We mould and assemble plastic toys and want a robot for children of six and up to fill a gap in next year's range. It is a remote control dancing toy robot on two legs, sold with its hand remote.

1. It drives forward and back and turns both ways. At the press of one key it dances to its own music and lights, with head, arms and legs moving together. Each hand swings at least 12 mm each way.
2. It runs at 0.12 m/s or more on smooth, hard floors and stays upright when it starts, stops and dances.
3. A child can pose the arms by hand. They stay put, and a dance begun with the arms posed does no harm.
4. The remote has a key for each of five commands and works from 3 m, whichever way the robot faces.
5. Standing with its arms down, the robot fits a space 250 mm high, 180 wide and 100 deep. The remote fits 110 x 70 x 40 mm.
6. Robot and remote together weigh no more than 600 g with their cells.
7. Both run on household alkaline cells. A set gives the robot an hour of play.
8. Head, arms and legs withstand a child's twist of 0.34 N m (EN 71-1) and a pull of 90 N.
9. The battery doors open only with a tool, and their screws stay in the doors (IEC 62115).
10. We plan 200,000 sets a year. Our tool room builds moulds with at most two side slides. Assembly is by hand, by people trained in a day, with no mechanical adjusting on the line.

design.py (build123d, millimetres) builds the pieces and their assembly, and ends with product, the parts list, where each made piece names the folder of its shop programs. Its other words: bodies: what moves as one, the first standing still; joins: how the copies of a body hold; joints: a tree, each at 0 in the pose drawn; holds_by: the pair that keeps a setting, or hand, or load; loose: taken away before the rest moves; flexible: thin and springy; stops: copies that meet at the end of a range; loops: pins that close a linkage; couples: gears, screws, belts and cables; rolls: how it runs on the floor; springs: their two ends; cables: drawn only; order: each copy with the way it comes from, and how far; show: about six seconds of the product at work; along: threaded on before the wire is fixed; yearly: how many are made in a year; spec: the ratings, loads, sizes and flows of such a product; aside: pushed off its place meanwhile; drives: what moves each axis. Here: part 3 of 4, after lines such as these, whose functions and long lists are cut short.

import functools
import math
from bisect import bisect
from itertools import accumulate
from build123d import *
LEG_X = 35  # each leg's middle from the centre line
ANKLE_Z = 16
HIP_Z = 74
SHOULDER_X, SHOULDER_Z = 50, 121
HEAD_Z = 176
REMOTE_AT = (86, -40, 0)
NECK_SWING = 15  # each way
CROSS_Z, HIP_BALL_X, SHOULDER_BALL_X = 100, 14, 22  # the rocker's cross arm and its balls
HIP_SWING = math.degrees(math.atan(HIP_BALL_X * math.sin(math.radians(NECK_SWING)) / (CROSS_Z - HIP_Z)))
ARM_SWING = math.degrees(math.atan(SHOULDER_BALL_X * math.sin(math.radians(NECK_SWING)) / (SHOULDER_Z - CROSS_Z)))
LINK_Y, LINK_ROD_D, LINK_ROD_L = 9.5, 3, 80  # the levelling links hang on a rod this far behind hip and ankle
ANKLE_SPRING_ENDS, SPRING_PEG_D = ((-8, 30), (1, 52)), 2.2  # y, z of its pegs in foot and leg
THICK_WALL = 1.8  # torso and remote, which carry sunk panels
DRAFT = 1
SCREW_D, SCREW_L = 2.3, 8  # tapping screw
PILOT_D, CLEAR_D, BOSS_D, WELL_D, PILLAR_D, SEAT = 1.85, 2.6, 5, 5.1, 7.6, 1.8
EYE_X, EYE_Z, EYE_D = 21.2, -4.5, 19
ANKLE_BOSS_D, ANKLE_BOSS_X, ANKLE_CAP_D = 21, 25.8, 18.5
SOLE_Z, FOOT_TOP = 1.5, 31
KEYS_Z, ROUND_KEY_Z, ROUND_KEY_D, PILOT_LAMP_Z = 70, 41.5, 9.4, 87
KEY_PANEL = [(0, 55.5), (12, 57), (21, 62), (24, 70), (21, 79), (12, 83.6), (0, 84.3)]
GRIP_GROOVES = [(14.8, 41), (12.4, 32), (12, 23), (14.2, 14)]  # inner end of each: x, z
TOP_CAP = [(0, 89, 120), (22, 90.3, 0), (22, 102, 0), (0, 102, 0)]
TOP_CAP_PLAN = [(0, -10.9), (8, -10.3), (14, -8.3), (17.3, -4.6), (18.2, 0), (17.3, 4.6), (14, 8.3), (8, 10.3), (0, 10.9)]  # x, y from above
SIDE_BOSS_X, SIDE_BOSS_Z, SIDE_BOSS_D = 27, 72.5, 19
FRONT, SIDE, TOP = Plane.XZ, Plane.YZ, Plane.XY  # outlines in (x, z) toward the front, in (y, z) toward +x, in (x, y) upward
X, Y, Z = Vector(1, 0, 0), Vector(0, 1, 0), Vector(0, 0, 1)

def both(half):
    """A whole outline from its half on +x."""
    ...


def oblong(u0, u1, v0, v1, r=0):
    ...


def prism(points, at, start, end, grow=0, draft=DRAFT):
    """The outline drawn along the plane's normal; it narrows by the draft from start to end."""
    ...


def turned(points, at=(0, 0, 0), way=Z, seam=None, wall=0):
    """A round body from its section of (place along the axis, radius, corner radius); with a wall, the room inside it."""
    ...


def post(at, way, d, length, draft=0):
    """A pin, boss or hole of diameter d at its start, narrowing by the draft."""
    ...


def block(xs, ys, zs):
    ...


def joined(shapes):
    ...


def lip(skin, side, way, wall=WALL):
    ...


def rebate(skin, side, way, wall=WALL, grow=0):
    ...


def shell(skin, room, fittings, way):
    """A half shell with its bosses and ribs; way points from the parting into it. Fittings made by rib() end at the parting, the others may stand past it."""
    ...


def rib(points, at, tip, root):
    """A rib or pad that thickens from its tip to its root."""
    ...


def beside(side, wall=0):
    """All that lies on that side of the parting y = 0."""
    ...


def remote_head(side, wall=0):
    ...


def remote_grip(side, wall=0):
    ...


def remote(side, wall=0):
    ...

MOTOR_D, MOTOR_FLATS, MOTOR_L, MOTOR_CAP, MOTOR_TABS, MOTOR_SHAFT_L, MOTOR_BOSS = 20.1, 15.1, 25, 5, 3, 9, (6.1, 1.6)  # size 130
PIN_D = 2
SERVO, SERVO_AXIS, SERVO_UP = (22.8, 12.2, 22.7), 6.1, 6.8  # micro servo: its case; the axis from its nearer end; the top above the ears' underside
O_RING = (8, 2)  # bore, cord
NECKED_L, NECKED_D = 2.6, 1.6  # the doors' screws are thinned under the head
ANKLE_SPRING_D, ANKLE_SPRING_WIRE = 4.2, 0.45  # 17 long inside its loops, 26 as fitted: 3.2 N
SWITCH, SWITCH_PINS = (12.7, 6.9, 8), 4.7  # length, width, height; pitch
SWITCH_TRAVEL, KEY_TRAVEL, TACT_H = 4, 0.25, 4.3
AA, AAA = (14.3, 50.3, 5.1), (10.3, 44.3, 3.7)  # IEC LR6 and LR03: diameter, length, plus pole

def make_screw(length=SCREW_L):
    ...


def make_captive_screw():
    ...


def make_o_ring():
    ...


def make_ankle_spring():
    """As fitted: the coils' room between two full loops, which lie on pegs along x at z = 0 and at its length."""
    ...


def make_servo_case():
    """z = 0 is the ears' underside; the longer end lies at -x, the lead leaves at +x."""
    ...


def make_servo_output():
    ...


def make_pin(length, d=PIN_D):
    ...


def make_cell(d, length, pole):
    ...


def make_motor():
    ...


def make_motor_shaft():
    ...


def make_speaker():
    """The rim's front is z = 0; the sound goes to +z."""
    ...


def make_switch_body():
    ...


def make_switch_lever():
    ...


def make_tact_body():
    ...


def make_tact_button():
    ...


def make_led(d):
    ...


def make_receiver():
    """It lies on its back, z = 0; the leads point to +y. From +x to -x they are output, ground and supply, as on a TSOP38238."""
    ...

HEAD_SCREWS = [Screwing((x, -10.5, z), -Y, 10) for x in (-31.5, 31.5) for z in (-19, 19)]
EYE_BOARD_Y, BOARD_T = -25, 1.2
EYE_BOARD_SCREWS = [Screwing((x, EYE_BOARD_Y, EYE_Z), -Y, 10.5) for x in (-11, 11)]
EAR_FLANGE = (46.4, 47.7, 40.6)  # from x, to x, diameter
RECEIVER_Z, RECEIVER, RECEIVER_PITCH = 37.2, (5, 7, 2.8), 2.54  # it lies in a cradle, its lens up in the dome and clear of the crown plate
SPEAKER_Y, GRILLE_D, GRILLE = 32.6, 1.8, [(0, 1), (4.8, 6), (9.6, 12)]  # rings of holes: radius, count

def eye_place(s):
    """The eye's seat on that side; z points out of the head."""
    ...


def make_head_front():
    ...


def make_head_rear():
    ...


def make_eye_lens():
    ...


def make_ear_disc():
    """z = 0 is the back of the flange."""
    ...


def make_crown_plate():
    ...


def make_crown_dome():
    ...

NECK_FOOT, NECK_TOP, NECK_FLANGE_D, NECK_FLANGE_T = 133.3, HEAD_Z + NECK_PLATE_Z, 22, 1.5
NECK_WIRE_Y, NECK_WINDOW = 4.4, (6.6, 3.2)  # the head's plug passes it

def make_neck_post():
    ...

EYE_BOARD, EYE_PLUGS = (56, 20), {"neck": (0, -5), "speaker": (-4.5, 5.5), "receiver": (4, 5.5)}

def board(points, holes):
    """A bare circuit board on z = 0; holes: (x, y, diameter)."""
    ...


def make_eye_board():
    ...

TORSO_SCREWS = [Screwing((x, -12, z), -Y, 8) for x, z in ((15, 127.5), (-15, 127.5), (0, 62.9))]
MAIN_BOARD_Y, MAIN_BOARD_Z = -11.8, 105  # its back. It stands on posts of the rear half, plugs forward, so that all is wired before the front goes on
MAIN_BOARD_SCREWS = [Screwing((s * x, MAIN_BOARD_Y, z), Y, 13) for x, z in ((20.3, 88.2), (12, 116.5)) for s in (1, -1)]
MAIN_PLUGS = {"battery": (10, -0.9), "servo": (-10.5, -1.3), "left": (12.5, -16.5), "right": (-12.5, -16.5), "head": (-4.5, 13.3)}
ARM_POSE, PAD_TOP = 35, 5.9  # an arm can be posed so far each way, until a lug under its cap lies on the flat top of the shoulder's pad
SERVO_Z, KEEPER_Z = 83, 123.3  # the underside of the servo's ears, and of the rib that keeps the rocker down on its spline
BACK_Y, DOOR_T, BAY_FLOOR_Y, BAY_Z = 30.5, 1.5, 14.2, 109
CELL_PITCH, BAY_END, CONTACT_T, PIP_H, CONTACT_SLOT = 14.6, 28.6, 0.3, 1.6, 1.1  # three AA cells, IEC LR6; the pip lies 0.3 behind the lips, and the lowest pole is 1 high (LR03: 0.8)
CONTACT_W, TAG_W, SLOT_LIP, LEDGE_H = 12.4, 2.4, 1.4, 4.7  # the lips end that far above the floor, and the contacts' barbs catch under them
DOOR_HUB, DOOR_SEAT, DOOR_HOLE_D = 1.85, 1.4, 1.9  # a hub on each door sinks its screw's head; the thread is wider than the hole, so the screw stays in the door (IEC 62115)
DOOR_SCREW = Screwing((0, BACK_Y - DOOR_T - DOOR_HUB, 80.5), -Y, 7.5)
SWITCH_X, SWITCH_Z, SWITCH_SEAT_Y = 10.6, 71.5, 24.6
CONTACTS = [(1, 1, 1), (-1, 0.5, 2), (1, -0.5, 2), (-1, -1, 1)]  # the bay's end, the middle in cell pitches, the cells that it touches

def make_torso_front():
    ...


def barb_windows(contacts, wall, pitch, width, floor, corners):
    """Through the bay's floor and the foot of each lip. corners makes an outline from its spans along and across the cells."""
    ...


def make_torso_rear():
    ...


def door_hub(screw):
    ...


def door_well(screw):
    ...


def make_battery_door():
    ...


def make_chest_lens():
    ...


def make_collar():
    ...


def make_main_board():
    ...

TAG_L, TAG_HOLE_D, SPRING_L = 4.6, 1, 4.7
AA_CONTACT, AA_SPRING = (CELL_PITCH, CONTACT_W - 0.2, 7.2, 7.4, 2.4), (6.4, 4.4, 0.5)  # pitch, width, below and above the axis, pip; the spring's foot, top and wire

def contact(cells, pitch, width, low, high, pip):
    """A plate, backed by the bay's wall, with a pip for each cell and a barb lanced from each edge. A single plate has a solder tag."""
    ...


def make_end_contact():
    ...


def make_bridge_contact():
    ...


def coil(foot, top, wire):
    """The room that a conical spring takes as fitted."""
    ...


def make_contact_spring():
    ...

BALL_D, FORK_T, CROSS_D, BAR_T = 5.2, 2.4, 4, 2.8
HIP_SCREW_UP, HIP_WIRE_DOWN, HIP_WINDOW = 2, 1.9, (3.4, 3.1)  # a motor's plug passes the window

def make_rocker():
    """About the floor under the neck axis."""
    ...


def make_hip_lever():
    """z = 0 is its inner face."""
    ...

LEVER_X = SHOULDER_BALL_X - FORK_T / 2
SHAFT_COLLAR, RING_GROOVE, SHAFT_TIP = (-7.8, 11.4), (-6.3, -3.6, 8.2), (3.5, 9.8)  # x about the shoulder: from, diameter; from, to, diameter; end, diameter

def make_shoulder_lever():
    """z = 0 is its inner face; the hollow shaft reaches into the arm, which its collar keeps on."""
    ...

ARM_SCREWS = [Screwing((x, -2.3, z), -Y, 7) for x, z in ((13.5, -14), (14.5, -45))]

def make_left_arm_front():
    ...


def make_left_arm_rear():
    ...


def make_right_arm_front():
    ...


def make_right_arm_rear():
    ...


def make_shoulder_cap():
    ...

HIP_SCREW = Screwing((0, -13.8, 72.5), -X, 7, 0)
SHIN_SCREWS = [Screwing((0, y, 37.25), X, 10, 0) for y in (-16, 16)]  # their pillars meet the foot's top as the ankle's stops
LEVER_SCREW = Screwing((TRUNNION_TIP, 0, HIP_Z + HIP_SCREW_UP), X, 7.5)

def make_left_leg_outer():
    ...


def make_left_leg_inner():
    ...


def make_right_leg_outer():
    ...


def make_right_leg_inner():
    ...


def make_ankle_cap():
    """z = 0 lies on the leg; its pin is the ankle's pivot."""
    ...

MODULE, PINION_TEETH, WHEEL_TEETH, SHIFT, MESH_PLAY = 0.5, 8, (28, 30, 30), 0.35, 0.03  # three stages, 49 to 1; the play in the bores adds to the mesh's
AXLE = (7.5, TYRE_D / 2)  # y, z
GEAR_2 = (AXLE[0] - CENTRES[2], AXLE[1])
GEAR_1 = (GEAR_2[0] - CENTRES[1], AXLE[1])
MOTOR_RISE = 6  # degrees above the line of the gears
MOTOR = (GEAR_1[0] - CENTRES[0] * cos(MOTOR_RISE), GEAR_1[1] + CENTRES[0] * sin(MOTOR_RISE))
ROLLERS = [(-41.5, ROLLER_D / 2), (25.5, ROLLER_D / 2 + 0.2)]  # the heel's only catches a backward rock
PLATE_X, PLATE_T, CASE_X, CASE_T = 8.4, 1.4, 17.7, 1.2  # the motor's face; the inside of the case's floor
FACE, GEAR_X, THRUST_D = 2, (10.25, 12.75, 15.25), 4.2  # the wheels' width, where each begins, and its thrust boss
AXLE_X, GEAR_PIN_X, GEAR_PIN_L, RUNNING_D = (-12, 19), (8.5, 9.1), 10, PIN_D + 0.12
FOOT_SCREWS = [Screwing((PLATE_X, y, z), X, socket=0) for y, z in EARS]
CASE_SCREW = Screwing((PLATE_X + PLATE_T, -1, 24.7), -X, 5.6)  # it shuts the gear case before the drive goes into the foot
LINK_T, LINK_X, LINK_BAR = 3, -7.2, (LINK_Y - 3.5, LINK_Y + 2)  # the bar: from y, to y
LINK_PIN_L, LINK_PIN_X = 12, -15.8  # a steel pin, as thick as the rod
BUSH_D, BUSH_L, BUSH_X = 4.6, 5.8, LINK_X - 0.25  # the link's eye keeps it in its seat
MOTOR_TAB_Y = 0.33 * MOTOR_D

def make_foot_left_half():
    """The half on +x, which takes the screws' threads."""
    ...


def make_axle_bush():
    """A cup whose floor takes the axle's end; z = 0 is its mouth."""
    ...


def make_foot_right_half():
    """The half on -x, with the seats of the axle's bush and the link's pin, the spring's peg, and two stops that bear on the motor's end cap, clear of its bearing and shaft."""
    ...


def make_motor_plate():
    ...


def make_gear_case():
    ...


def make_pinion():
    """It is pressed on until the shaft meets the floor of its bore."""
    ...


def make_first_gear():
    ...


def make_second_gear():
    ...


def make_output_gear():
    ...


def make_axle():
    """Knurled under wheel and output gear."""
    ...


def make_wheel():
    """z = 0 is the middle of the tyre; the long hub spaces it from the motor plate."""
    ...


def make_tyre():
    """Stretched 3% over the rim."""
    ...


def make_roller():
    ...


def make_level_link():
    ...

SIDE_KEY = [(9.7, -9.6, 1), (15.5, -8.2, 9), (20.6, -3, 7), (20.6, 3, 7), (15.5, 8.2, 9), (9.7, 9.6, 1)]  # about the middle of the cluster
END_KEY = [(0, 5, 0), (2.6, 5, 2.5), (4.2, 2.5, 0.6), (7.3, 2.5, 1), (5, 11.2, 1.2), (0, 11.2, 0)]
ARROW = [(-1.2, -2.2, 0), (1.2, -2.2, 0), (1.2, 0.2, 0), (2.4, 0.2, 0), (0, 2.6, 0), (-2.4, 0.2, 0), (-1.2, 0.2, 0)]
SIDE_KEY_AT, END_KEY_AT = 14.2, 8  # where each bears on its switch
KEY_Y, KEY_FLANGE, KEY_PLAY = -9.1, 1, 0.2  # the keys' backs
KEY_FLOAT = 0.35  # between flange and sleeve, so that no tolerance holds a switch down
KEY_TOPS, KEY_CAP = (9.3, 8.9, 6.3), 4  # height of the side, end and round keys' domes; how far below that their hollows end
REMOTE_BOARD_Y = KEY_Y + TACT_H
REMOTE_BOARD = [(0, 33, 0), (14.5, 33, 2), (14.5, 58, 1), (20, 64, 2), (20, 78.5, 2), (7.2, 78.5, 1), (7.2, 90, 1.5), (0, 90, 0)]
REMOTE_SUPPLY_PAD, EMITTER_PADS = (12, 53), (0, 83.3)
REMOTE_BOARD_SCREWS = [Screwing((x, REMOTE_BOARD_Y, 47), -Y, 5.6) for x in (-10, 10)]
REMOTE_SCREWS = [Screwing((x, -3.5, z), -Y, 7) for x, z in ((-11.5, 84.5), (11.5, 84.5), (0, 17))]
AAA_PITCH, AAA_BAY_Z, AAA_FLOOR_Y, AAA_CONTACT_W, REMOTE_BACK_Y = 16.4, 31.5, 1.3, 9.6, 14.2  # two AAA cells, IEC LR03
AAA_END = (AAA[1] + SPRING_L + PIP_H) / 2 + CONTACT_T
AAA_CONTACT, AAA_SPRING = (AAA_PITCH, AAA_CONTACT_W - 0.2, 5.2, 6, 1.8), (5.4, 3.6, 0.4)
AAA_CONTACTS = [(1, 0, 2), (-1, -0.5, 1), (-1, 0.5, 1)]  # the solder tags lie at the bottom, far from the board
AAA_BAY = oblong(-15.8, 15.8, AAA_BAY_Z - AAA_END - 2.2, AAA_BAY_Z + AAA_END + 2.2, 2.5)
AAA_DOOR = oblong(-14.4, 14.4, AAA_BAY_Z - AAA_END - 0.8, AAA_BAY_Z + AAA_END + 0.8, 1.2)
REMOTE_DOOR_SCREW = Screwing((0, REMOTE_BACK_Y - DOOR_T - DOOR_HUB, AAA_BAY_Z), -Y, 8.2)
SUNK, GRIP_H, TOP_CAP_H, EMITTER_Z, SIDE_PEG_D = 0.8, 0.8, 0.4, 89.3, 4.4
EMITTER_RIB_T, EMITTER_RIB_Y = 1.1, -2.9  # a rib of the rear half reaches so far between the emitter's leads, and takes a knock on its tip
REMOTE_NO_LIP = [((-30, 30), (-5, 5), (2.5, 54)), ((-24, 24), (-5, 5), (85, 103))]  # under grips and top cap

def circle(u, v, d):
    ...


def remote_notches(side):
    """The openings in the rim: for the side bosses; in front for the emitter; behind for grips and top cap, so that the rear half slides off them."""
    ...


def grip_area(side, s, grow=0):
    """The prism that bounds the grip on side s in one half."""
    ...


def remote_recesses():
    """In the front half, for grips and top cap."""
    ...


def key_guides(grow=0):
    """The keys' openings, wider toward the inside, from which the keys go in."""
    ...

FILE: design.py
def make_remote_front():
    sleeves = [prism(points, FRONT, KEY_FLANGE - KEY_Y + KEY_FLOAT, 18, 1.7, -0.6) for points in (*[[(s * u, KEYS_Z + v, r) for u, v, r in SIDE_KEY] for s in (1, -1)], *[oblong(-7, 7, KEYS_Z + s * 2.5, KEYS_Z + s * 11.2, 1) for s in (1, -1)], circle(0, ROUND_KEY_Z, ROUND_KEY_D))]
    screws = REMOTE_SCREWS + REMOTE_BOARD_SCREWS
    with BuildPart() as front:
        add(remote(-1).fuse(remote_head(-1, -0.6) & prism(both(KEY_PANEL), FRONT, 6, 20)))
        add(remote_recesses(), mode=Mode.SUBTRACT)
        add(remote(-1, THICK_WALL).cut(*sleeves, *[s.boss(12) for s in screws]), mode=Mode.SUBTRACT)
        add(lip(remote, -1, -Y, THICK_WALL).cut(*[block(*b) for b in REMOTE_NO_LIP]))
        add([*remote_notches(-1), *key_guides(), post((0, -6, PILOT_LAMP_Z), -Y, 3.2, 10, -DRAFT), *[s.pilot() for s in screws]], mode=Mode.SUBTRACT)
    return front.part


def aaa_room():
    lips, half = AAA_END - 2 * CONTACT_SLOT, AAA_PITCH / 2 + 5.3
    rooms = [oblong(-half, half, AAA_BAY_Z - lips, AAA_BAY_Z + lips)]
    for end, middle, cells in AAA_CONTACTS:
        x, half = middle * AAA_PITCH, (AAA_CONTACT_W + (cells - 1) * AAA_PITCH) / 2
        rooms += [oblong(x - half, x + half, AAA_BAY_Z + end * (AAA_END - CONTACT_SLOT), AAA_BAY_Z + end * AAA_END), oblong(x - half + SLOT_LIP, x + half - SLOT_LIP, AAA_BAY_Z + end * 20, AAA_BAY_Z + end * (AAA_END - 0.5))]
    ridges = [prism(oblong(-2.7, 2.7, AAA_BAY_Z + s * 18.5, AAA_BAY_Z + s * 20), FRONT, 0, -8) for s in (1, -1)]
    pocket = joined([prism(points, FRONT, -AAA_FLOOR_Y, -REMOTE_BACK_Y - 3, draft=-0.55) for points in rooms]).cut(REMOTE_DOOR_SCREW.boss(13), *ridges)
    tags = [block((middle * AAA_PITCH - 1.5, middle * AAA_PITCH + 1.5), (-1, AAA_FLOOR_Y + 0.01), (AAA_BAY_Z + end * (AAA_END - CONTACT_SLOT), AAA_BAY_Z + end * AAA_END)) for end, middle, cells in AAA_CONTACTS if cells == 1]
    return [pocket, prism(AAA_DOOR, FRONT, DOOR_T - REMOTE_BACK_Y, -REMOTE_BACK_Y - 3, 0.15, -DRAFT), *tags]


def aaa_windows():
    return barb_windows(AAA_CONTACTS, AAA_END, AAA_PITCH, AAA_CONTACT_W, AAA_FLOOR_Y, lambda along, across: oblong(*across, AAA_BAY_Z + along[0], AAA_BAY_Z + along[1]))


def emitter_rib():
    """It stands on the prop behind the keys; its bevelled nose slides under the top cap's edge and the emitter's base."""
    half, top = EMITTER_RIB_T / 2, EMITTER_Z - 0.2
    blade = rib(oblong(-half, half, KEYS_Z, top), FRONT, -EMITTER_RIB_Y, -17) & remote(1, 1.2).fuse(beside(-1))
    return blade - prism([(EMITTER_RIB_Y - 0.1, top - 0.8, 0), (EMITTER_RIB_Y + 1, top + 0.2, 0), (EMITTER_RIB_Y - 0.1, top + 0.2, 0)], SIDE, -2, 2, draft=0)


def make_remote_rear():
    props = [post((0, REMOTE_BOARD_Y + BOARD_T + 0.05, z), Y, 3.6, length, -0.6) for z, length in ((KEYS_Z, 22), (ROUND_KEY_Z, 5))]  # behind the board
    cheeks = [rib(oblong(s * 15, s * 19.5, 6, 52), FRONT, 1.2, -17) for s in (1, -1)]  # behind the grips
    fittings = [rib(AAA_BAY, FRONT, 1.2, -17), *cheeks, *props, *[s.pillar(22) for s in REMOTE_SCREWS]]
    with BuildPart() as rear:
        add(shell(remote(1).fuse(prism(AAA_BAY, FRONT, -4, -REMOTE_BACK_Y, 0.25)), remote(1, THICK_WALL), fittings, Y))
        add(rebate(remote, 1, Y, THICK_WALL).cut(*[block(*b) for b in REMOTE_NO_LIP]), mode=Mode.SUBTRACT)
        add([*remote_notches(1), *aaa_room()], mode=Mode.SUBTRACT)
        add(emitter_rib())
        add(aaa_windows(), mode=Mode.SUBTRACT)
        add([s.well(22 if s.at.X else 5) for s in REMOTE_SCREWS] + [REMOTE_DOOR_SCREW.pilot()], mode=Mode.SUBTRACT)
    return rear.part


def make_remote_door():
    with BuildPart() as door:
        add([prism(AAA_DOOR, FRONT, DOOR_T - REMOTE_BACK_Y, -REMOTE_BACK_Y), door_hub(REMOTE_DOOR_SCREW)])
        add(door_well(REMOTE_DOOR_SCREW), mode=Mode.SUBTRACT)
    return door.part


def grip_skin(wall):
    return joined([remote_grip(side, wall) & beside(side) for side in (1, -1)]) if wall > 0 else remote_grip(1, wall).fuse(remote_grip(-1, wall))


def grip_grooves():
    return joined([prism([(x - 1.4, z - 1.3, 1.2), (30, z - 1.6, 0), (30, z + 1.6, 0), (x - 1.4, z + 1.3, 1.2)], FRONT, 20, -4, draft=0) for x, z in GRIP_GROOVES])


@functools.cache
def make_left_grip():
    """The ribbed grip on +x."""
    with BuildPart() as grip:
        add([remote_grip(side, -GRIP_H) & grip_area(side, 1, -0.1) for side in (1, -1)])
        add(grip_skin(SUNK - 0.04), mode=Mode.SUBTRACT)
        add(grip_grooves() - grip_skin(-0.25), mode=Mode.SUBTRACT)
    return grip.part


def make_right_grip():
    return mirror(make_left_grip(), Plane.YZ)


def make_top_cap():
    with BuildPart() as cap:
        add([remote_head(side, -TOP_CAP_H) & prism(both(TOP_CAP), FRONT, 0, -side * 18, -0.1, 0.6 * side) for side in (1, -1)])
        add([remote_head(side, SUNK - 0.04) & beside(side) for side in (1, -1)], mode=Mode.SUBTRACT)
        add(prism(both(TOP_CAP_PLAN), TOP, 84, 99, draft=0), mode=Mode.INTERSECT)
        add(post((0, 0, EMITTER_Z), Z, 5.04, 9), mode=Mode.SUBTRACT)
    return cap.part


def make_side_boss():
    """z = 0 is the middle of the shells' land."""
    r = SIDE_BOSS_D / 2
    with BuildPart() as boss:
        add(turned([(-2.2, 0), (-2.2, SIDE_PEG_D / 2, 0.4), (0, SIDE_PEG_D / 2), (0, r), (1.1, r - 0.1, 0.6), (1.8, 4.2), (3, 3.8, 0.8), (3.1, 2.2), (2.5, 1.8), (2.5, 0)]))
        add(post((0, 0, -2.3), Z, 2, 3.2, DRAFT), mode=Mode.SUBTRACT)
    return boss.part


def key(points, middle, top, arrow=None):
    """A flanged key; z = 0 is its back. It is cored out on both sides of the bar that presses the switch. top: the height of its dome at the origin."""
    with BuildPart() as button:
        add(prism(points, TOP, 0, 10, draft=0.6) & Solid.make_sphere(65, Plane((0, 0, top - 65), z_dir=X if middle[0] == 0 else Y)))
        add(prism(points, TOP, 0, KEY_FLANGE, 0.9, 0))
        add(prism(points, TOP, -1, top - KEY_CAP, -1.2, 0.6) - prism(oblong(*((-1.2, 1.2, -20, 20) if middle[0] == 0 else (0, 30, -1.2, 1.2))), TOP, -2, 9, draft=-0.6), mode=Mode.SUBTRACT)
        if arrow is not None:
            add(Pos(*middle) * Rot(0, 0, arrow) * prism(ARROW, TOP, 3, 10, draft=0) - Solid.make_sphere(64.7, Plane((0, 0, top - 65), z_dir=X if middle[0] == 0 else Y)), mode=Mode.SUBTRACT)
    return button.part


def make_side_key():
    return key(SIDE_KEY, (SIDE_KEY_AT, 0), KEY_TOPS[0], -90)


def make_end_key():
    return key(both(END_KEY), (0, END_KEY_AT), KEY_TOPS[1], 0)


def make_round_key():
    return key(circle(0, 0, ROUND_KEY_D), (0, 0), KEY_TOPS[2])


REMOTE_BOARD_HOLES = [(s.at.X, s.at.Z, CLEAR_D) for s in REMOTE_BOARD_SCREWS]


def make_remote_board():
    return board(both(REMOTE_BOARD), REMOTE_BOARD_HOLES + [(x, PILOT_LAMP_Z, 0.9) for x in (-1.27, 1.27)])


def make_remote_end_contact():
    return contact(1, *AAA_CONTACT)


def make_remote_bridge_contact():
    return contact(2, *AAA_CONTACT)


def make_remote_spring():
    return coil(*AAA_SPRING)


# ======== Where the pieces lie. s: 1 on the robot's left, -1 on its right
SIDES = (1, -1)
AA_Y, AAA_Y = BAY_FLOOR_Y + AA_CONTACT[2], AAA_FLOOR_Y + AAA_CONTACT[2]  # the cells' axes
AA_CELLS = [((0, AA_Y, BAY_Z + k * CELL_PITCH), way * X) for k, way in ((1, 1), (0, -1), (-1, 1))]  # middle of the room, toward plus
AAA_CELLS = [((s * AAA_PITCH / 2, AAA_Y, AAA_BAY_Z), -s * Z) for s in SIDES]
KEYS = [(SIDE_KEY_AT, KEYS_Z), (-SIDE_KEY_AT, KEYS_Z), (0, KEYS_Z + END_KEY_AT), (0, KEYS_Z - END_KEY_AT), (0, ROUND_KEY_Z)]  # x, z of each switch
ROLLER_PIN_L, FOOT_SCREW_L, SHORT_SCREW_L = 16, 10, 6


def facing(at, way, x_dir=None):
    """The piece's z points along way."""
    return Location(Plane(at, x_dir=x_dir, z_dir=way))


def on_axle(x, at, turn=0):
    return Pos(x, *at) * Location(SIDE) * Rot(0, 0, turn)


def meshed(turn, toward, count):
    """The turn at which a wheel's gap faces the tooth of its pinion; toward: the direction from pinion to wheel."""
    return toward + 180 - (turn - toward) * PINION_TEETH / count + 180 / count


def on_spring(middle, way, end, lift=0):
    """The foot of a cell's spring, or with lift the cell's own."""
    return facing(Vector(middle) + way * (lift + CONTACT_T - end), way)


FIRST_TURN = meshed(0, -MOTOR_RISE, WHEEL_TEETH[0])
SECOND_TURN = meshed(FIRST_TURN, 0, WHEEL_TEETH[1])
OUTPUT_TURN = meshed(SECOND_TURN, 0, WHEEL_TEETH[2])

if __name__ == "__main__":
    at_head, at_remote = Pos(0, 0, HEAD_Z), Pos(REMOTE_AT)
    at_arm = {s: Pos(s * SHOULDER_X, 0, SHOULDER_Z) for s in SIDES}
    at_leg = {s: Pos(s * LEG_X, 0, 0) for s in SIDES}
    feet = list(at_leg.values())
    at_switch = facing((SWITCH_X, SWITCH_SEAT_Y - SWITCH[2], SWITCH_Z), Y, Z)
    at_servo = facing((0, 0, SERVO_Z), Z, Y)
    spring_foot, spring_top = (Vector(0, *end) for end in ANKLE_SPRING_ENDS)
    aa_contacts = [(cells, facing((end * BAY_END, AA_Y, BAY_Z + middle * CELL_PITCH), -end * X, end * Z)) for end, middle, cells in CONTACTS]
    aaa_contacts = [(cells, at_remote * facing((middle * AAA_PITCH, AAA_Y, AAA_BAY_Z + end * AAA_END), -end * Z, -end * X)) for end, middle, cells in AAA_CONTACTS]

    at_tacts = [at_remote * facing((x, REMOTE_BOARD_Y, z), -Y, X) for x, z in KEYS]
    screw, short_screw, foot_screw, spring = make_screw(), make_screw(SHORT_SCREW_L), make_screw(FOOT_SCREW_L), make_contact_spring()
    captive_screw, o_ring, ankle_spring, link_pin = make_captive_screw(), make_o_ring(), make_ankle_spring(), make_pin(LINK_PIN_L, LINK_ROD_D)
    eye_lens, ear_disc, end_contact, bridge_contact, aa_cell, aaa_cell = make_eye_lens(), make_ear_disc(), make_end_contact(), make_bridge_contact(), make_cell(*AA), make_cell(*AAA)
    hip_lever, shoulder_lever, shoulder_cap, ankle_cap, level_link = make_hip_lever(), make_shoulder_lever(), make_shoulder_cap(), make_ankle_cap(), make_level_link()
    foot_left_half, foot_right_half, motor_plate, gear_case, motor, motor_shaft = make_foot_left_half(), make_foot_right_half(), make_motor_plate(), make_gear_case(), make_motor(), make_motor_shaft()
    pinion, first_gear, second_gear, output_gear, gear_pin = make_pinion(), make_first_gear(), make_second_gear(), make_output_gear(), make_pin(GEAR_PIN_L)
    axle, axle_bush, wheel, tyre, roller, roller_pin = make_axle(), make_axle_bush(), make_wheel(), make_tyre(), make_roller(), make_pin(ROLLER_PIN_L)
    side_boss, side_key, end_key, tact_body, tact_button = make_side_boss(), make_side_key(), make_end_key(), make_tact_body(), make_tact_button()
    remote_end_contact, remote_bridge_contact, remote_spring = make_remote_end_contact(), make_remote_bridge_contact(), make_remote_spring()
    assembly = Compound(children=[
        Pos() * make_torso_rear(),  # Torso rear-1
        Pos() * make_torso_front(),  # Torso front-1
        *[s.place() * screw for s in TORSO_SCREWS],  # Torso screw
        Pos() * make_chest_lens(),  # Chest lens-1
        Pos() * make_collar(),  # Collar-1
        facing((0, MAIN_BOARD_Y, MAIN_BOARD_Z), -Y, X) * make_main_board(),  # Main board-1
        *[s.place(BOARD_T) * screw for s in MAIN_BOARD_SCREWS],  # Main board screw
        *[place * end_contact for cells, place in aa_contacts if cells == 1],  # End contact
        *[place * bridge_contact for cells, place in aa_contacts if cells == 2],  # Bridge contact
        *[on_spring(*cell, BAY_END) * spring for cell in AA_CELLS],  # Contact spring
        *[on_spring(*cell, BAY_END, SPRING_L) * aa_cell for cell in AA_CELLS],  # AA cell
        Pos() * make_battery_door(),  # Battery door-1
        DOOR_SCREW.place(DOOR_SEAT) * captive_screw,  # Door screw-1
        at_switch * make_switch_body(),  # Slide switch-1
        at_switch * make_switch_lever(),  # Switch lever-1
        on_axle(-LINK_ROD_L / 2, (LINK_Y, HIP_Z)) * make_pin(LINK_ROD_L, LINK_ROD_D),  # Link rod-1
        at_servo * make_servo_case(),  # Servo case-1
        at_servo * make_servo_output(),  # Servo output-1
        Pos() * make_rocker(),  # Rocker-1
        Pos(0, 0, NECK_FOOT) * make_neck_post(),  # Neck post-1
        at_head * make_head_front(),  # Head front-1
        at_head * make_head_rear(),  # Head rear-1
        *[at_head * s.place() * screw for s in HEAD_SCREWS],  # Head screw
        at_head * make_crown_plate(),  # Crown plate-1
        at_head * make_crown_dome(),  # Crown dome-1
        *[at_head * Location(eye_place(s)) * eye_lens for s in SIDES],  # Eye lens
        *[at_head * facing((s * EAR_FLANGE[0], 0, 0), s * X) * ear_disc for s in SIDES],  # Ear disc
        at_head * facing((0, EYE_BOARD_Y + BOARD_T, EYE_Z), -Y, X) * make_eye_board(),  # Eye board-1
        *[at_head * s.place(BOARD_T) * screw for s in EYE_BOARD_SCREWS],  # Eye board screw
        at_head * facing((0, SPEAKER_Y, 0), Y, -X) * make_speaker(),  # Speaker-1
        at_head * Pos(0, 0, RECEIVER_Z) * make_receiver(),  # Receiver-1
        *[facing((s * LEVER_X, 0, SHOULDER_Z), s * X, -s * Y) * shoulder_lever for s in SIDES],  # Shoulder lever
        *[at_arm[s] * facing((s * sum(RING_GROOVE[:2]) / 2, 0, 0), X) * o_ring for s in SIDES],  # Friction ring
        at_arm[1] * make_left_arm_front(),  # Left arm front-1
        at_arm[1] * make_left_arm_rear(),  # Left arm rear-1
        at_arm[-1] * make_right_arm_front(),  # Right arm front-1
        at_arm[-1] * make_right_arm_rear(),  # Right arm rear-1
        *[at_arm[s] * one_screw.place(hand=s) * screw for s in SIDES for one_screw in ARM_SCREWS],  # Arm screw
        *[at_arm[s] * Rot(0, 0, 90 - 90 * s) * shoulder_cap for s in SIDES],  # Shoulder cap
        *[facing((s * (HIP_BALL_X - FORK_T / 2), 0, HIP_Z), s * X, s * Y) * hip_lever for s in SIDES],  # Hip lever
        *[at_leg[s] * LEVER_SCREW.place(hand=s) * screw for s in SIDES],  # Lever screw
        at_leg[1] * make_left_leg_inner(),  # Left leg inner-1
        at_leg[1] * make_left_leg_outer(),  # Left leg outer-1
        at_leg[-1] * make_right_leg_inner(),  # Right leg inner-1
        at_leg[-1] * make_right_leg_outer(),  # Right leg outer-1
        *[at_leg[s] * HIP_SCREW.place(hand=s) * screw for s in SIDES],  # Hip screw
        *[at_leg[s] * one_screw.place(hand=s) * screw for s in SIDES for one_screw in SHIN_SCREWS],  # Shin screw
        *[at * facing((s * ANKLE_BOSS_X, 0, ANKLE_Z), s * X) * ankle_cap for at in feet for s in SIDES],  # Ankle cap
        *[at * level_link for at in feet],  # Level link
        *[at * on_axle(LINK_PIN_X, (LINK_Y, ANKLE_Z)) * link_pin for at in feet],  # Link pin
        *[at * facing(spring_foot, spring_top - spring_foot, X) * ankle_spring for at in feet],  # Ankle spring
        *[at * foot_left_half for at in feet],  # Foot left half
        *[at * foot_right_half for at in feet],  # Foot right half
        *[at * s.place() * foot_screw for at in feet for s in FOOT_SCREWS],  # Foot screw
        *[at * motor_plate for at in feet],  # Motor plate
        *[at * gear_case for at in feet],  # Gear case
        *[at * CASE_SCREW.place(PLATE_T) * short_screw for at in feet],  # Case screw
        *[at * on_axle(PLATE_X, MOTOR) * motor for at in feet],  # Motor
        *[at * on_axle(PLATE_X, MOTOR) * motor_shaft for at in feet],  # Motor shaft
        *[at * on_axle(GEAR_X[0], MOTOR) * pinion for at in feet],  # Pinion
        *[at * on_axle(GEAR_X[0], GEAR_1, FIRST_TURN) * first_gear for at in feet],  # First gear
        *[at * on_axle(GEAR_X[1], GEAR_2, SECOND_TURN) * second_gear for at in feet],  # Second gear
        *[at * on_axle(GEAR_X[2], AXLE, OUTPUT_TURN) * output_gear for at in feet],  # Output gear
        *[at * on_axle(x, gear) * gear_pin for at in feet for x, gear in zip(GEAR_PIN_X, (GEAR_1, GEAR_2))],  # Gear pin
        *[at * on_axle(AXLE_X[0], AXLE) * axle for at in feet],  # Axle
        *[at * on_axle(BUSH_X, AXLE) * axle_bush for at in feet],  # Axle bush
        *[at * on_axle(0, AXLE) * wheel for at in feet],  # Wheel
        *[at * on_axle(0, AXLE) * tyre for at in feet],  # Tyre
        *[at * on_axle(0, middle) * roller for at in feet for middle in ROLLERS],  # Roller
        *[at * on_axle(-ROLLER_PIN_L / 2, middle) * roller_pin for at in feet for middle in ROLLERS],  # Roller pin
        at_remote * make_remote_front(),  # Remote front-1
        at_remote * make_remote_rear(),  # Remote rear-1
        *[at_remote * s.place() * screw for s in REMOTE_SCREWS],  # Remote screw
        at_remote * make_left_grip(),  # Left grip-1
        at_remote * make_right_grip(),  # Right grip-1
        at_remote * make_top_cap(),  # Top cap-1
        *[at_remote * facing((s * SIDE_BOSS_X, 0, SIDE_BOSS_Z), s * X) * side_boss for s in SIDES],  # Side boss
        *[at_remote * facing((0, KEY_Y, KEYS_Z), -Y, s * X) * side_key for s in SIDES],  # Side key
        *[at_remote * facing((0, KEY_Y, KEYS_Z), -Y, s * X) * end_key for s in SIDES],  # End key
        at_remote * facing((0, KEY_Y, ROUND_KEY_Z), -Y, X) * make_round_key(),  # Round key-1
        at_remote * facing((0, REMOTE_BOARD_Y + BOARD_T, 0), -Y, X) * make_remote_board(),  # Remote board-1
        *[at_remote * s.place(BOARD_T) * short_screw for s in REMOTE_BOARD_SCREWS],  # Remote board screw
        *[at * tact_body for at in at_tacts],  # Tact switch
        *[at * tact_button for at in at_tacts],  # Tact button
        at_remote * Pos(0, 0, EMITTER_Z) * make_led(5),  # Emitter-1
        at_remote * facing((0, REMOTE_BOARD_Y, PILOT_LAMP_Z), -Y, X) * make_led(3),  # Pilot lamp-1
        *[place * remote_end_contact for cells, place in aaa_contacts if cells == 1],  # Remote end contact
        *[place * remote_bridge_contact for cells, place in aaa_contacts if cells == 2],  # Remote bridge contact
        *[at_remote * on_spring(*cell, AAA_END) * remote_spring for cell in AAA_CELLS],  # Remote spring
        *[at_remote * on_spring(*cell, AAA_END, SPRING_L) * aaa_cell for cell in AAA_CELLS],  # AAA cell
        at_remote * make_remote_door(),  # Remote door-1
        at_remote * REMOTE_DOOR_SCREW.place(DOOR_SEAT) * captive_screw,  # Remote door screw-1
    ])


# ======== Product
WHITE, BLACK, BLUE, GREY, NATURAL = "#f4f1e8 plastic", "black plastic", "#1428b4 translucent plastic", "#8c8c90 plastic", "#e8e4d8 plastic"
DARK_GREY = "#6c6868 plastic"
POM = "acetal (POM)"
DRIVE = 120
HANDS = [("left", "Left", 1, 1), ("right", "Right", -1, 2)]  # name, name, side, number of its copies
MOTOR_NAME, SWITCH_NAME, TACT_NAME = "small brushed DC motor 130, 6 V, 12500 rpm", "slide switch SPDT, 12.7 x 6.9, 4 mm travel, lever 4, 3 A", "tactile switch 6 x 6 x 4.3, surface mount, 1.6 N"
SERVO_NAME = "hobby servo micro 9 g, plastic gears, 0.15 N m"
AA_SET, AAA_SET = (f"battery contacts for {size} cells, nickel-plated spring steel: barbed plates with clinched conical springs, 9 free, {force} N as fitted" for size, force in (("AA", 5), ("AAA", 3.5)))
DANCE = NECK_SWING - 1  # the servo stays clear of the stops; its middle and ends are trimmed in each controller, whichever tooth of the spline the rocker sits on
KEY_COPIES = {"right key": "Side key-1", "left key": "Side key-2", "forward key": "End key-1", "back key": "End key-2", "dance key": "Round key-1"}


def made(material, finish, *names):
    return {name: {"folder": name.lower().replace(" ", "_"), "material": material, "finish": finish} for name in names}


def bought(part, *names):
    return {name: {"bought": part} for name in names}


def copies(name, count, batch=1):
    """The first count copies of a piece, or the next as many."""
    return [f"{name}-{count * (batch - 1) + k}" for k in range(1, count + 1)]


def put(what, way=None, travel=30):
    step = {"put": [what] if isinstance(what, str) else what}
    return step if way is None else step | {"from": list(way), "travel": travel}


def hinge(name, on, moves, at, axis=X, swing=None, **more):
    return {"name": name, "type": "hinge", "on": on, "moves": moves, "at": list(at), "axis": list(axis), **({"range": [-swing, swing]} if swing else {}), **more}


def limb_bodies(hand, Hand, s, n):
    return {
        f"{hand} shoulder": [f"Shoulder lever-{n}", f"Friction ring-{n}"],
        f"{hand} arm": [f"{Hand} arm front-1", f"{Hand} arm rear-1", f"Shoulder cap-{n}", *copies("Arm screw", 2, n)],
        f"{hand} leg": [f"Hip lever-{n}", f"Lever screw-{n}", f"{Hand} leg inner-1", f"{Hand} leg outer-1", f"Hip screw-{n}", *copies("Shin screw", 2, n), *copies("Ankle cap", 2, n)],
        f"{hand} link": [f"Level link-{n}"],
        f"{hand} foot": [f"Foot left half-{n}", f"Foot right half-{n}", f"Motor plate-{n}", f"Gear case-{n}", f"Case screw-{n}", f"Motor-{n}", f"Axle bush-{n}", f"Link pin-{n}",
                         *copies("Foot screw", 2, n), *copies("Gear pin", 2, n), *copies("Roller pin", 2, n)],
        f"{hand} wheel": [f"Axle-{n}", f"Wheel-{n}", f"Tyre-{n}", f"Output gear-{n}"],
        f"{hand} second gear": [f"Second gear-{n}"],
        f"{hand} first gear": [f"First gear-{n}"],
        f"{hand} rotor": [f"Motor shaft-{n}", f"Pinion-{n}"],
        f"{hand} toe roller": [f"Roller-{2 * n - 1}"],
        f"{hand} heel roller": [f"Roller-{2 * n}"],
    }


def limb_joins(hand, Hand, s, n):
    return [
        [f"Shoulder cap-{n}", f"{Hand} arm front-1", "glue"],
        [f"Ankle cap-{2 * n - 1}", f"{Hand} leg {'outer' if s > 0 else 'inner'}-1", "glue"],
        [f"Ankle cap-{2 * n}", f"{Hand} leg {'inner' if s > 0 else 'outer'}-1", "glue"],
        [f"Link pin-{n}", f"Foot right half-{n}", "press"],
        [f"Motor-{n}", f"Motor plate-{n}", "press"],
        [f"Gear pin-{2 * n - 1}", f"Motor plate-{n}", "press"],
        [f"Pinion-{n}", f"Motor shaft-{n}", "press"],
        [f"Output gear-{n}", f"Axle-{n}", "press"],
        [f"Wheel-{n}", f"Axle-{n}", "press"],
        [f"Tyre-{n}", f"Wheel-{n}", "press"],
        [f"Eye lens-{n}", "Head front-1", "glue"],
        [f"Side boss-{n}", "Remote front-1", "glue"],
        [f"{Hand} grip-1", "Remote front-1", "glue"],
    ]


def limb_joints(hand, Hand, s, n):
    x, foot_name = s * LEG_X, f"{hand} foot"
    return [
        hinge(f"{hand} shoulder", "torso", f"{hand} shoulder", (s * SHOULDER_X, 0, SHOULDER_Z), swing=ARM_SWING),
        hinge(f"{hand} arm pose", f"{hand} shoulder", f"{hand} arm", (s * SHOULDER_X, 0, SHOULDER_Z), swing=ARM_POSE, holds_by=[f"Friction ring-{n}", f"{Hand} arm front-1"]),
        hinge(f"{hand} hip", "torso", f"{hand} leg", (x, 0, HIP_Z), swing=HIP_SWING),
        hinge(f"{hand} ankle", f"{hand} leg", foot_name, (x, 0, ANKLE_Z), swing=HIP_SWING),
        hinge(f"{hand} link", "torso", f"{hand} link", (x, LINK_Y, HIP_Z), swing=HIP_SWING),
        *[hinge(f"{hand} {part}", foot_name, f"{hand} {part}", (x + along, *at)) for part, along, at in (
            ("wheel", 0, AXLE), ("second gear", GEAR_X[1], GEAR_2), ("first gear", GEAR_X[0], GEAR_1), ("rotor", PLATE_X, MOTOR), ("toe roller", 0, ROLLERS[0]), ("heel roller", 0, ROLLERS[1]))],
    ]


def limb_loops(hand, Hand, s, n):
    return [
        {"between": [f"{hand} link", f"{hand} foot"], "at": [s * LEG_X + LINK_X + LINK_T / 2, LINK_Y, ANKLE_Z], "axis": list(X)},
        {"between": [f"{hand} leg", "head"], "type": "slot", "at": [s * HIP_BALL_X, 0, CROSS_Z], "axis": list(X), "along": [s * (HIP_Z - CROSS_Z), 0, HIP_BALL_X]},
        {"between": [f"{hand} shoulder", "head"], "type": "slot", "at": [s * SHOULDER_BALL_X, 0, CROSS_Z], "axis": list(X), "along": [s * (SHOULDER_Z - CROSS_Z), 0, SHOULDER_BALL_X]},
    ]


def limb_stops(hand, Hand, s, n):
    pairs = (("hip", "Link rod-1"), ("ankle", f"Foot {'right' if s > 0 else 'left'} half-{n}"))
    stops = [{"joint": f"{hand} {joint}", "at": way * HIP_SWING, "between": [f"{Hand} leg inner-1", other]} for joint, other in pairs for way in SIDES]
    return stops + [{"joint": f"{hand} arm pose", "at": way * ARM_POSE, "between": [f"{Hand} arm {half}-1", f"Torso {half}-1"]} for way, half in ((1, "front"), (-1, "rear"))]


def limb_springs(hand, Hand, s, n):
    in_foot, in_leg = ([s * LEG_X, *end] for end in ANKLE_SPRING_ENDS)
    return [{"copy": f"Ankle spring-{n}", "from": [f"{hand} foot", in_foot], "to": [f"{hand} leg", in_leg]}]


def limb_couples(hand, Hand, s, n):
    train = [("wheel", "Output gear"), ("second gear", "Second gear"), ("first gear", "First gear"), ("rotor", "Pinion")]
    return [{"follows": f"{hand} {fast}", "drive": f"{hand} {slow}", "ratio": -count / PINION_TEETH, "between": [f"{small}-{n}", f"{large}-{n}"]}
            for (slow, large), (fast, small), count in zip(train, train[1:], WHEEL_TEETH[::-1])]


def limb_order(hand, Hand, s, n):
    return [
        {"group": f"{hand} wheel", "steps": [put(f"Wheel-{n}"), put(f"Tyre-{n}", -X, 10), put(f"Axle-{n}", X)]},
        {"group": f"{hand} drive", "steps": [
            put(f"Motor plate-{n}"), put([f"Motor-{n}", f"Motor shaft-{n}"], -X), put(f"Pinion-{n}", X), put(copies("Gear pin", 2, n), X), put(f"@{hand} wheel", -X),
            put(f"First gear-{n}", X), put(f"Second gear-{n}", X), put(f"Output gear-{n}", X), put(f"Gear case-{n}", X), put(f"Case screw-{n}", X, 15)]},
        {"group": f"{hand} foot", "steps": [
            put(f"Foot right half-{n}"), put(f"Axle bush-{n}", X), put(f"Link pin-{n}", X), put(f"Level link-{n}", X), put(f"Ankle spring-{n}", X), put(f"@{hand} drive", X, 50),
            put(copies("Roller pin", 2, n), X), put(copies("Roller", 2, n), X), put(f"Foot left half-{n}", X), put(copies("Foot screw", 2, n), -X, 45)]},
        {"group": f"{hand} leg", "steps": [
            put(f"{Hand} leg inner-1"), put(f"@{hand} foot", s * X, 40), put(f"{Hand} leg outer-1", s * X), put(f"Hip screw-{n}", s * X), put(copies("Shin screw", 2, n), -s * X, 40),
            put(f"Ankle cap-{2 * n - 1}", X, 10), put(f"Ankle cap-{2 * n}", -X, 10), put(f"Hip lever-{n}", -s * X, 10), put(f"Lever screw-{n}", -s * X, 15)]},
        {"group": f"{hand} shoulder", "steps": [put(f"Shoulder lever-{n}"), put(f"Friction ring-{n}", s * X, 12)]},
        {"group": f"{hand} arm", "steps": [
            put(f"{Hand} arm front-1"), put(f"@{hand} shoulder", Y, 40), put(f"{Hand} arm rear-1", Y), put(copies("Arm screw", 2, n), Y), put(f"Shoulder cap-{n}", Z)]},
    ]


def for_limbs(entries):
    return [entry for hand in HANDS for entry in entries(*hand)]


LEAD_D = 0.9  # 28 AWG
SH, ZH, XH = (1, 6.3), (1.5, 6), (2.5, 9.8)  # JST plugs: pitch, height as mated
COLOURS = ("red", "black", "yellow", "blue", "green")


def lead(colour, *runs):
    """A wire through runs of (body, points)."""
    stops = [(name, Vector(point)) for name, points in runs for point in points]
    steps = [(b - a).normalized() for (_, a), (_, b) in zip(stops, stops[1:])]
    ways = [(come + go).normalized() for come, go in zip(steps[:1] + steps, steps + steps[-1:])]
    return {"d": LEAD_D, "finish": f"{colour} plastic", "through": [[name, list(point), list(way)] for (name, point), way in zip(stops, ways)]}


def plug_pin(plug, k, count, series=ZH):
    """Pin k of a plug on the front of the main board or on the back of the eye board, and the place where its lead leaves the plug."""
    (x, z), y, level, way = (MAIN_PLUGS[plug], MAIN_BOARD_Y - BOARD_T, MAIN_BOARD_Z, -1) if plug in MAIN_PLUGS else (EYE_PLUGS[plug], EYE_BOARD_Y + BOARD_T, HEAD_Z + EYE_Z, 1)
    return [(x + (k - (count - 1) / 2) * series[0], y + way * out, level + z) for out in (0, series[1])]


def motor_leads(hand, Hand, s, n):
    """Down in front of the board, through hip lever, trunnion and leg, and by the foot's top notch to the motor's tabs."""
    leads, x, hole_z, tab_x = [], s * LEG_X, HIP_Z - HIP_WIRE_DOWN, s * LEG_X + PLATE_X - MOTOR_L - MOTOR_TABS / 2
    for k, e in enumerate((-0.5, 0.5)):
        down = [(s * 12.5 + e, -21.8, 85.5), (s * 13 + e, -19.5, 80), (s * 14 + e, -17, 72), (s * 12 + e, -12, 68), (s * 9.2 + e, -7, 69), (s * 8.4 + e, -2.5, 71)]
        tab_y = MOTOR[0] - 2 * e * MOTOR_TAB_Y
        to_tab = [(tab_x + 0.3, -9.5, 15), (tab_x, tab_y, MOTOR[1] + 0.8)] if e < 0 else [(tab_x + 1.5, -9, 17.5), (tab_x - 0.2, -15, 16.4), (tab_x - 0.2, -23, 16.3), (tab_x, tab_y, MOTOR[1] + 0.8)]
        leads.append(lead(COLOURS[k], ("torso", [*plug_pin(hand, k, 2, SH), *down]),
                          (f"{hand} leg", [(s * 11.5, -s * e, hole_z), (s * 15, -s * e, hole_z), (s * 20, -s * e, hole_z), (s * 28, -s * e, hole_z), (s * 32 + e, -3, 66), (s * 30.5 + e, -6, 52), (s * 30.5 + e, -2, 41)]),
                          (f"{hand} foot", [(x - s + e, -1, FOOT_TOP + 2.5), (x + e - 0.5, -1, FOOT_TOP - 2), (x - 5, -3 + e, 25), (x - 12, -4.8 + e, 20.5), *to_tab])))
    return leads


def neck_lead(k):
    """Over the board's top edge and through the front window of the neck post."""
    x, y = k - 2, -NECK_WIRE_Y
    return lead(COLOURS[k], ("torso", [*plug_pin("head", k, 5, SH), (x - 5.5, -21.3, 121), (x - 6.8, -18.5, 124), (x - 6.8, -11, 125.3), (x - 3, y - 1, 128)]),
                ("head", [(x, y, NECK_FOOT - 1.5), (x, y, NECK_FOOT + 3), (x, y, NECK_TOP), (x, y + 4, 158), (x, -6, 166), *plug_pin("neck", k, 5)[::-1]]))


def servo_lead(k):
    """Under the link rod, up behind the hip lever, and round the board's edge."""
    e, z = k - 1, SERVO_Z + SERVO_UP - SERVO[2] + 4
    run = [(e, SERVO_AXIS - 1, z), (e, 9, z - 0.3), (e - 3, 13.8, z), (e - 9.5, 14.3, 75), (e - 11, 11, 83), (-13, 10.5, 91 + e), (-21, 10, 93 + e), (-26.5, 5, 95 + e), (-27, -8, 99 + e), (-24.5, -17, 103 + e), (-16, -22, 103.7 + e)]
    return lead(("black", "red", "yellow")[k], ("torso", [*run, *plug_pin("servo", k, 3)[::-1]]))


def supply_leads():
    tag_x, tag_y, pin_y = BAY_END - CONTACT_T, AA_Y - AA_CONTACT[2] - TAG_L + 1.3, SWITCH_SEAT_Y - SWITCH[2] - 2.5
    round_edge = [[(21, 9.8, 93 + k), (26.5, 5, 95 + k), (27, -8, 99 + k), (23.5, -17, 101.5 + k), (16.5, -23, 101.5 + k), (12.5, -25, 102.2 + k), *plug_pin("battery", k, 2, XH)[::-1]] for k in (0, 1)]
    plus = [(tag_x, tag_y, BAY_Z + CELL_PITCH), (27, 10.8, 115), (26.5, 11.3, 99), (20, 11.5, 93.2), (14, 11.2, 90), (11.5, 11.2, 83), (SWITCH_X, pin_y, SWITCH_Z + SWITCH_PINS)]
    switched = [(SWITCH_X, pin_y, SWITCH_Z), (14, 13.3, 74), (14.3, 12, 80), (14.5, 10, 86), (16, 9.8, 91), *round_edge[0]]
    minus = [(-tag_x, tag_y, BAY_Z - CELL_PITCH), (-22, 11.5, 95.5), (0, 11, 94.5), (14, 10.3, 94.2), *round_edge[1]]
    return [lead("red", ("torso", plus)), lead("red", ("torso", switched)), lead("black", ("torso", minus))]


def head_leads():
    """The speaker's have a loop of 70 mm, so that they are plugged in with the head's halves side by side. The receiver's take half a turn: yellow to its output, red to its supply."""
    loop = [(-12, -8, 181), (-30, -3, 181), (-38, 5, 176), (-30, 13, 170), (-12, 14, 167)]
    speaker = [lead(COLOURS[k], ("head", [*plug_pin("speaker", k, 2), *[(x, y, z + k) for x, y, z in loop], (s * 1.4, 20, HEAD_Z - 9), (s * 1.4, SPEAKER_Y - 3.9, HEAD_Z - 9)])) for k, s in enumerate((-1, 1))]
    top = HEAD_Z + RECEIVER_Z + 1.2
    receiver = [lead(COLOURS[2 - k], ("head", [*plug_pin("receiver", k, 3), (3, -7 - k, 182 + k), (x, 8, top - 14), (x, 11.5, top - 5.5), (x, 9.5, top - 1.2), (x, 6.5, top)]))
                for k, x in enumerate((RECEIVER_PITCH, 0, -RECEIVER_PITCH))]
    return speaker + receiver


def remote_leads():
    """The supply's are 90 long and fold into the empty grip, so that they are soldered with the halves side by side."""
    back, (pad_x, pad_z) = REMOTE_BOARD_Y + BOARD_T, REMOTE_SUPPLY_PAD
    fold = [(7, -5, 10), (6.5, -8, 18), (6.5, -8.5, 27), (9.5, -8.5, 30), (11.5, -8, 26), (11, -8, 14), (12.5, -5.5, 10), (13, -2.5, 15), (13, -1.7, 30), (pad_x, -1.5, pad_z - 3), (pad_x, back, pad_z)]
    runs = [[(s * AAA_PITCH / 2, -2, AAA_BAY_Z - AAA_END + CONTACT_T), *[(s * x, y, z) for x, y, z in fold]] for s in SIDES]
    runs += [[(s * 1.27, 0, EMITTER_Z - 3), (s * 1.5, -1.5, EMITTER_Z - 5), (s * 1.8, back, EMITTER_PADS[1])] for s in (-1, 1)]
    return [lead(COLOURS[k % 2], ("remote", [in_remote(*point) for point in run])) for k, run in enumerate(runs)]


def in_remote(x, y, z):
    return list(Vector(REMOTE_AT) + (x, y, z))


REMOTE_COPIES = ["Remote front-1", "Remote rear-1", "Remote door-1", "Remote door screw-1", "Left grip-1", "Right grip-1", "Top cap-1", "Remote board-1", "Emitter-1", "Pilot lamp-1", "Remote bridge contact-1",
                 *copies("Remote screw", 3), *copies("Tact switch", 5), *[copy for name in ("Side boss", "Remote board screw", "Remote end contact", "Remote spring", "AAA cell") for copy in copies(name, 2)]]

product = {
    "name": "Remote-controlled dancing toy robot",
    "yearly": 200000,
    "pieces": {
        **made("ABS", WHITE, "Torso rear", "Torso front", "Battery door", "Head front", "Head rear", "Left arm front", "Left arm rear", "Right arm front", "Right arm rear", "Shoulder cap",
               "Left leg inner", "Left leg outer", "Right leg inner", "Right leg outer", "Remote front", "Remote rear", "Remote door"),
        **made("ABS", BLACK, "Collar", "Neck post", "Crown plate", "Ankle cap", "Foot left half", "Foot right half", "Wheel"),
        **made("ABS", DARK_GREY, "Left grip", "Right grip", "Top cap"),
        **made("ABS", GREY, "Side boss", "Side key", "End key", "Round key"),
        **made("PS", BLUE, "Chest lens", "Crown dome", "Eye lens", "Ear disc"),
        **made(POM, NATURAL, "Rocker", "Shoulder lever", "Hip lever", "Level link", "Motor plate", "Gear case", "Axle bush", "Pinion", "First gear", "Second gear", "Output gear", "Roller"),
        **made("TPE", "black rubber", "Tyre"),
        **made("cold-heading steel C10C", "nickel", "Axle"),
        **made("FR4", "green", "Main board", "Eye board", "Remote board"),
        **bought(f"TAPPING {SCREW_D}x{SCREW_L}", "Torso screw", "Main board screw", "Head screw", "Eye board screw", "Arm screw", "Lever screw", "Hip screw", "Shin screw", "Remote screw"),
        **bought(f"TAPPING {SCREW_D}x{FOOT_SCREW_L}", "Foot screw"),
        **bought(f"TAPPING {SCREW_D}x{SHORT_SCREW_L}", "Remote board screw", "Case screw"),
        **{name: {"bought": f"captive pan-head screw for plastics {SCREW_D} x {SCREW_L}, shank thinned to {NECKED_D}", "material": "zinc steel", "finish": "zinc steel",
                  "threads": [{"male": True, "d": SCREW_D, "pitch": -1, "from": [0, 0, -NECKED_L], "to": [0, 0, -SCREW_L]}]} for name in ("Door screw", "Remote door screw")},
        **{name: {"bought": part, "material": "spring steel", "finish": "nickel", "flexible": True} for part, names in (
            (AA_SET, ("End contact", "Bridge contact", "Contact spring")), (AAA_SET, ("Remote end contact", "Remote bridge contact", "Remote spring"))) for name in names},
        **bought(f"ORING {O_RING[0]}x{O_RING[1]}", "Friction ring"),
        **bought(f"ISO2338 {LINK_ROD_D}x{LINK_PIN_L}", "Link pin"),
        **bought(f"ISO2338 {PIN_D}x{GEAR_PIN_L}", "Gear pin"),
        **bought(f"ISO2338 {PIN_D}x{ROLLER_PIN_L}", "Roller pin"),
        "Link rod": {"bought": f"cold-drawn steel shaft {LINK_ROD_D} x {LINK_ROD_L}, h9, nickel plated", "material": "steel", "finish": "nickel", "grams": 4.4},
        "AA cell": {"bought": "CELL AA", "grams": 23},
        "AAA cell": {"bought": "CELL AAA", "grams": 11.5},
        "Emitter": {"bought": "LED 5", "finish": "#404048 clear plastic"},
        "Pilot lamp": {"bought": "LED 3", "finish": "#30603c clear plastic"},
        "Motor": {"bought": MOTOR_NAME, "material": "zinc steel", "finish": "zinc steel", "grams": 16.6},
        "Motor shaft": {"bought": MOTOR_NAME, "material": "steel", "finish": "steel", "grams": 0.27},
        "Servo case": {"bought": SERVO_NAME, "material": "PA6-GF30", "finish": BLACK, "grams": 8.3},
        "Servo output": {"bought": SERVO_NAME, "material": POM, "finish": NATURAL, "grams": 0.69},
        "Ankle spring": {"bought": f"extension spring with full loops, {ANKLE_SPRING_WIRE} x {ANKLE_SPRING_D}, 17 free, 0.35 N/mm", "material": "spring steel", "finish": "nickel", "grams": 0.35},
        "Speaker": {"bought": "mylar speaker 28 mm, 8 ohm, 0.5 W", "material": "zinc steel", "finish": "zinc steel", "grams": 5.5},
        "Receiver": {"bought": "infrared receiver module 38 kHz, 2.7 to 5.5 V, 3 leads", "material": "epoxy", "finish": BLACK, "grams": 0.3},
        "Slide switch": {"bought": SWITCH_NAME, "material": "steel", "finish": "nickel", "grams": 1.4},
        "Switch lever": {"bought": SWITCH_NAME, "material": POM, "finish": BLACK, "grams": 0.1},
        "Tact switch": {"bought": TACT_NAME, "material": "PA6", "finish": BLACK, "grams": 0.2},
        "Tact button": {"bought": TACT_NAME, "material": "PA6", "finish": BLACK, "grams": 0.02},
    },
    "bodies": {
        "torso": ["Torso rear-1", "Torso front-1"],
        "head": ["Servo output-1", "Rocker-1", "Neck post-1", "Head front-1", "Head rear-1", "Crown plate-1", "Crown dome-1", "Eye board-1", "Speaker-1", "Receiver-1",
                 *copies("Head screw", 4), *copies("Eye lens", 2), *copies("Ear disc", 2), *copies("Eye board screw", 2)],
        **limb_bodies(*HANDS[0]),
        **limb_bodies(*HANDS[1]),
        "switch lever": ["Switch lever-1"],
        "remote": REMOTE_COPIES,
        **{name: [copy, f"Tact button-{k}"] for k, (name, copy) in enumerate(KEY_COPIES.items(), 1)},  # a key only rests on its button, which stays behind when the key floats out
    },

    "joins": [
        ["Chest lens-1", "Torso front-1", "glue"],
        ["Collar-1", "Torso front-1", "glue"],
        *[[copy, "Torso rear-1", "snap"] for copy in ("Slide switch-1", *copies("End contact", 2), *copies("Bridge contact", 2))],
        *[[copy, "Remote rear-1", "snap"] for copy in (*copies("Remote end contact", 2), "Remote bridge contact-1")],
        ["Rocker-1", "Servo output-1", "press"],
        ["Crown plate-1", "Head front-1", "glue"],
        ["Crown dome-1", "Crown plate-1", "glue"],
        ["Speaker-1", "Head rear-1", "glue"],
        ["Top cap-1", "Remote front-1", "glue"],
        ["Emitter-1", "Top cap-1", "glue"],
        ["Pilot lamp-1", "Remote board-1", "solder"],
        *[[copy, "Remote board-1", "solder"] for copy in copies("Tact switch", 5)],
        *for_limbs(limb_joins),
    ],
    "joints": [
        hinge("neck", "torso", "head", (0, 0, NECK_FOOT), Z, NECK_SWING),  # the servo turns the rocker, and with it head, arms and legs; it holds them straight while the robot drives
        *for_limbs(limb_joints),
        {"name": "power switch", "type": "slide", "on": "torso", "moves": "switch lever", "at": [SWITCH_X, SWITCH_SEAT_Y, SWITCH_Z], "axis": list(Z), "range": [0, SWITCH_TRAVEL], "holds_by": ["Slide switch-1", "Switch lever-1"]},
        {"name": "remote", "type": "slide", "on": "torso", "moves": "remote", "at": list(REMOTE_AT), "axis": list(-Y), "range": [0, DRIVE], "loose": True},
        *[{"name": name, "type": "slide", "on": "remote", "moves": name, "at": in_remote(x, KEY_Y, z), "axis": list(Y), "range": [-KEY_FLOAT, KEY_TRAVEL], "holds_by": [f"Tact switch-{k}", f"Tact button-{k}"]}
          for k, (name, (x, z)) in enumerate(zip(KEY_COPIES, KEYS), 1)],
    ],
    "stops": [*[{"joint": "neck", "at": way * NECK_SWING, "between": ["Neck post-1", "Torso rear-1"]} for way in SIDES], *for_limbs(limb_stops)],
    "springs": for_limbs(limb_springs),
    "loops": for_limbs(limb_loops),
    "couples": for_limbs(limb_couples),
    # On 4.5 V, less the drop in cells and fuse, and at 73% through the gears: 15 mN m at 0.2 A and 130 rpm, 70 mN m at 0.6 A stalled. A tyre slips at about 16 mN m.
    # The greased linkage asks about 40 mN m of the servo. The controller pulses the bridges to hold the wheels to their rated speed, and in the dance runs each to and fro in step with its foot.
    "drives": [*[{"joint": f"{hand} wheel", "by": [f"Motor-{n}", f"Motor shaft-{n}"], "rated": 0.015, "peak": 0.07, "speed": 720} for hand, _, _, n in HANDS],
               {"joint": "neck", "by": ["Servo case-1", "Servo output-1"], "rated": 0.045, "peak": 0.13, "speed": 450}],
    "rolls": {"along": list(-Y), "wheels": [wheel for hand, _, _, n in HANDS for wheel in ([f"{hand} wheel", f"Tyre-{n}"], [f"{hand} toe roller", f"Roller-{2 * n - 1}"], [f"{hand} heel roller", f"Roller-{2 * n}"])]},
    # Robot: one 4.5 V rail from three AA cells, 0.7 A in use and 2.2 A with all three drives stalled, through the slide switch (3 A), which is its only stop, to plug J1 (3 A), the reverse guard and a resettable fuse of 2 A.
    # Each motor (0.75 A at most) has an H-bridge of 4 A transistors, a resettable fuse of 0.25 A against a stall, plug J2 or J3 (1 A) and two leads through its hip, too short to reach the other's socket.
    # The servo (0.55 A at most) has its own driver and position sensor, a resettable fuse of 0.35 A and plug J5 (1 A), with the controller's pulses on the third lead.
    # There is no brake or fan. The leads come with their plugs on, which pass the windows in hips and neck; the plugs' housings aren't drawn
    # Five leads pass the neck from J4 to the eye board: supply, ground, receiver, eye lamps (15 mA) and the data line of the voice chip, which holds the songs and drives the speaker (0.15 A).
    # Remote: its own 3 V from two AAA cells, through a resettable fuse and a reverse guard; the emitter takes pulses of 0.1 A.
    # The two controllers' programs, and the voice chip's songs, aren't written
    "cables": [*supply_leads(), *for_limbs(motor_leads), *[servo_lead(k) for k in range(3)], *[neck_lead(k) for k in range(5)], *head_leads(), *remote_leads()],
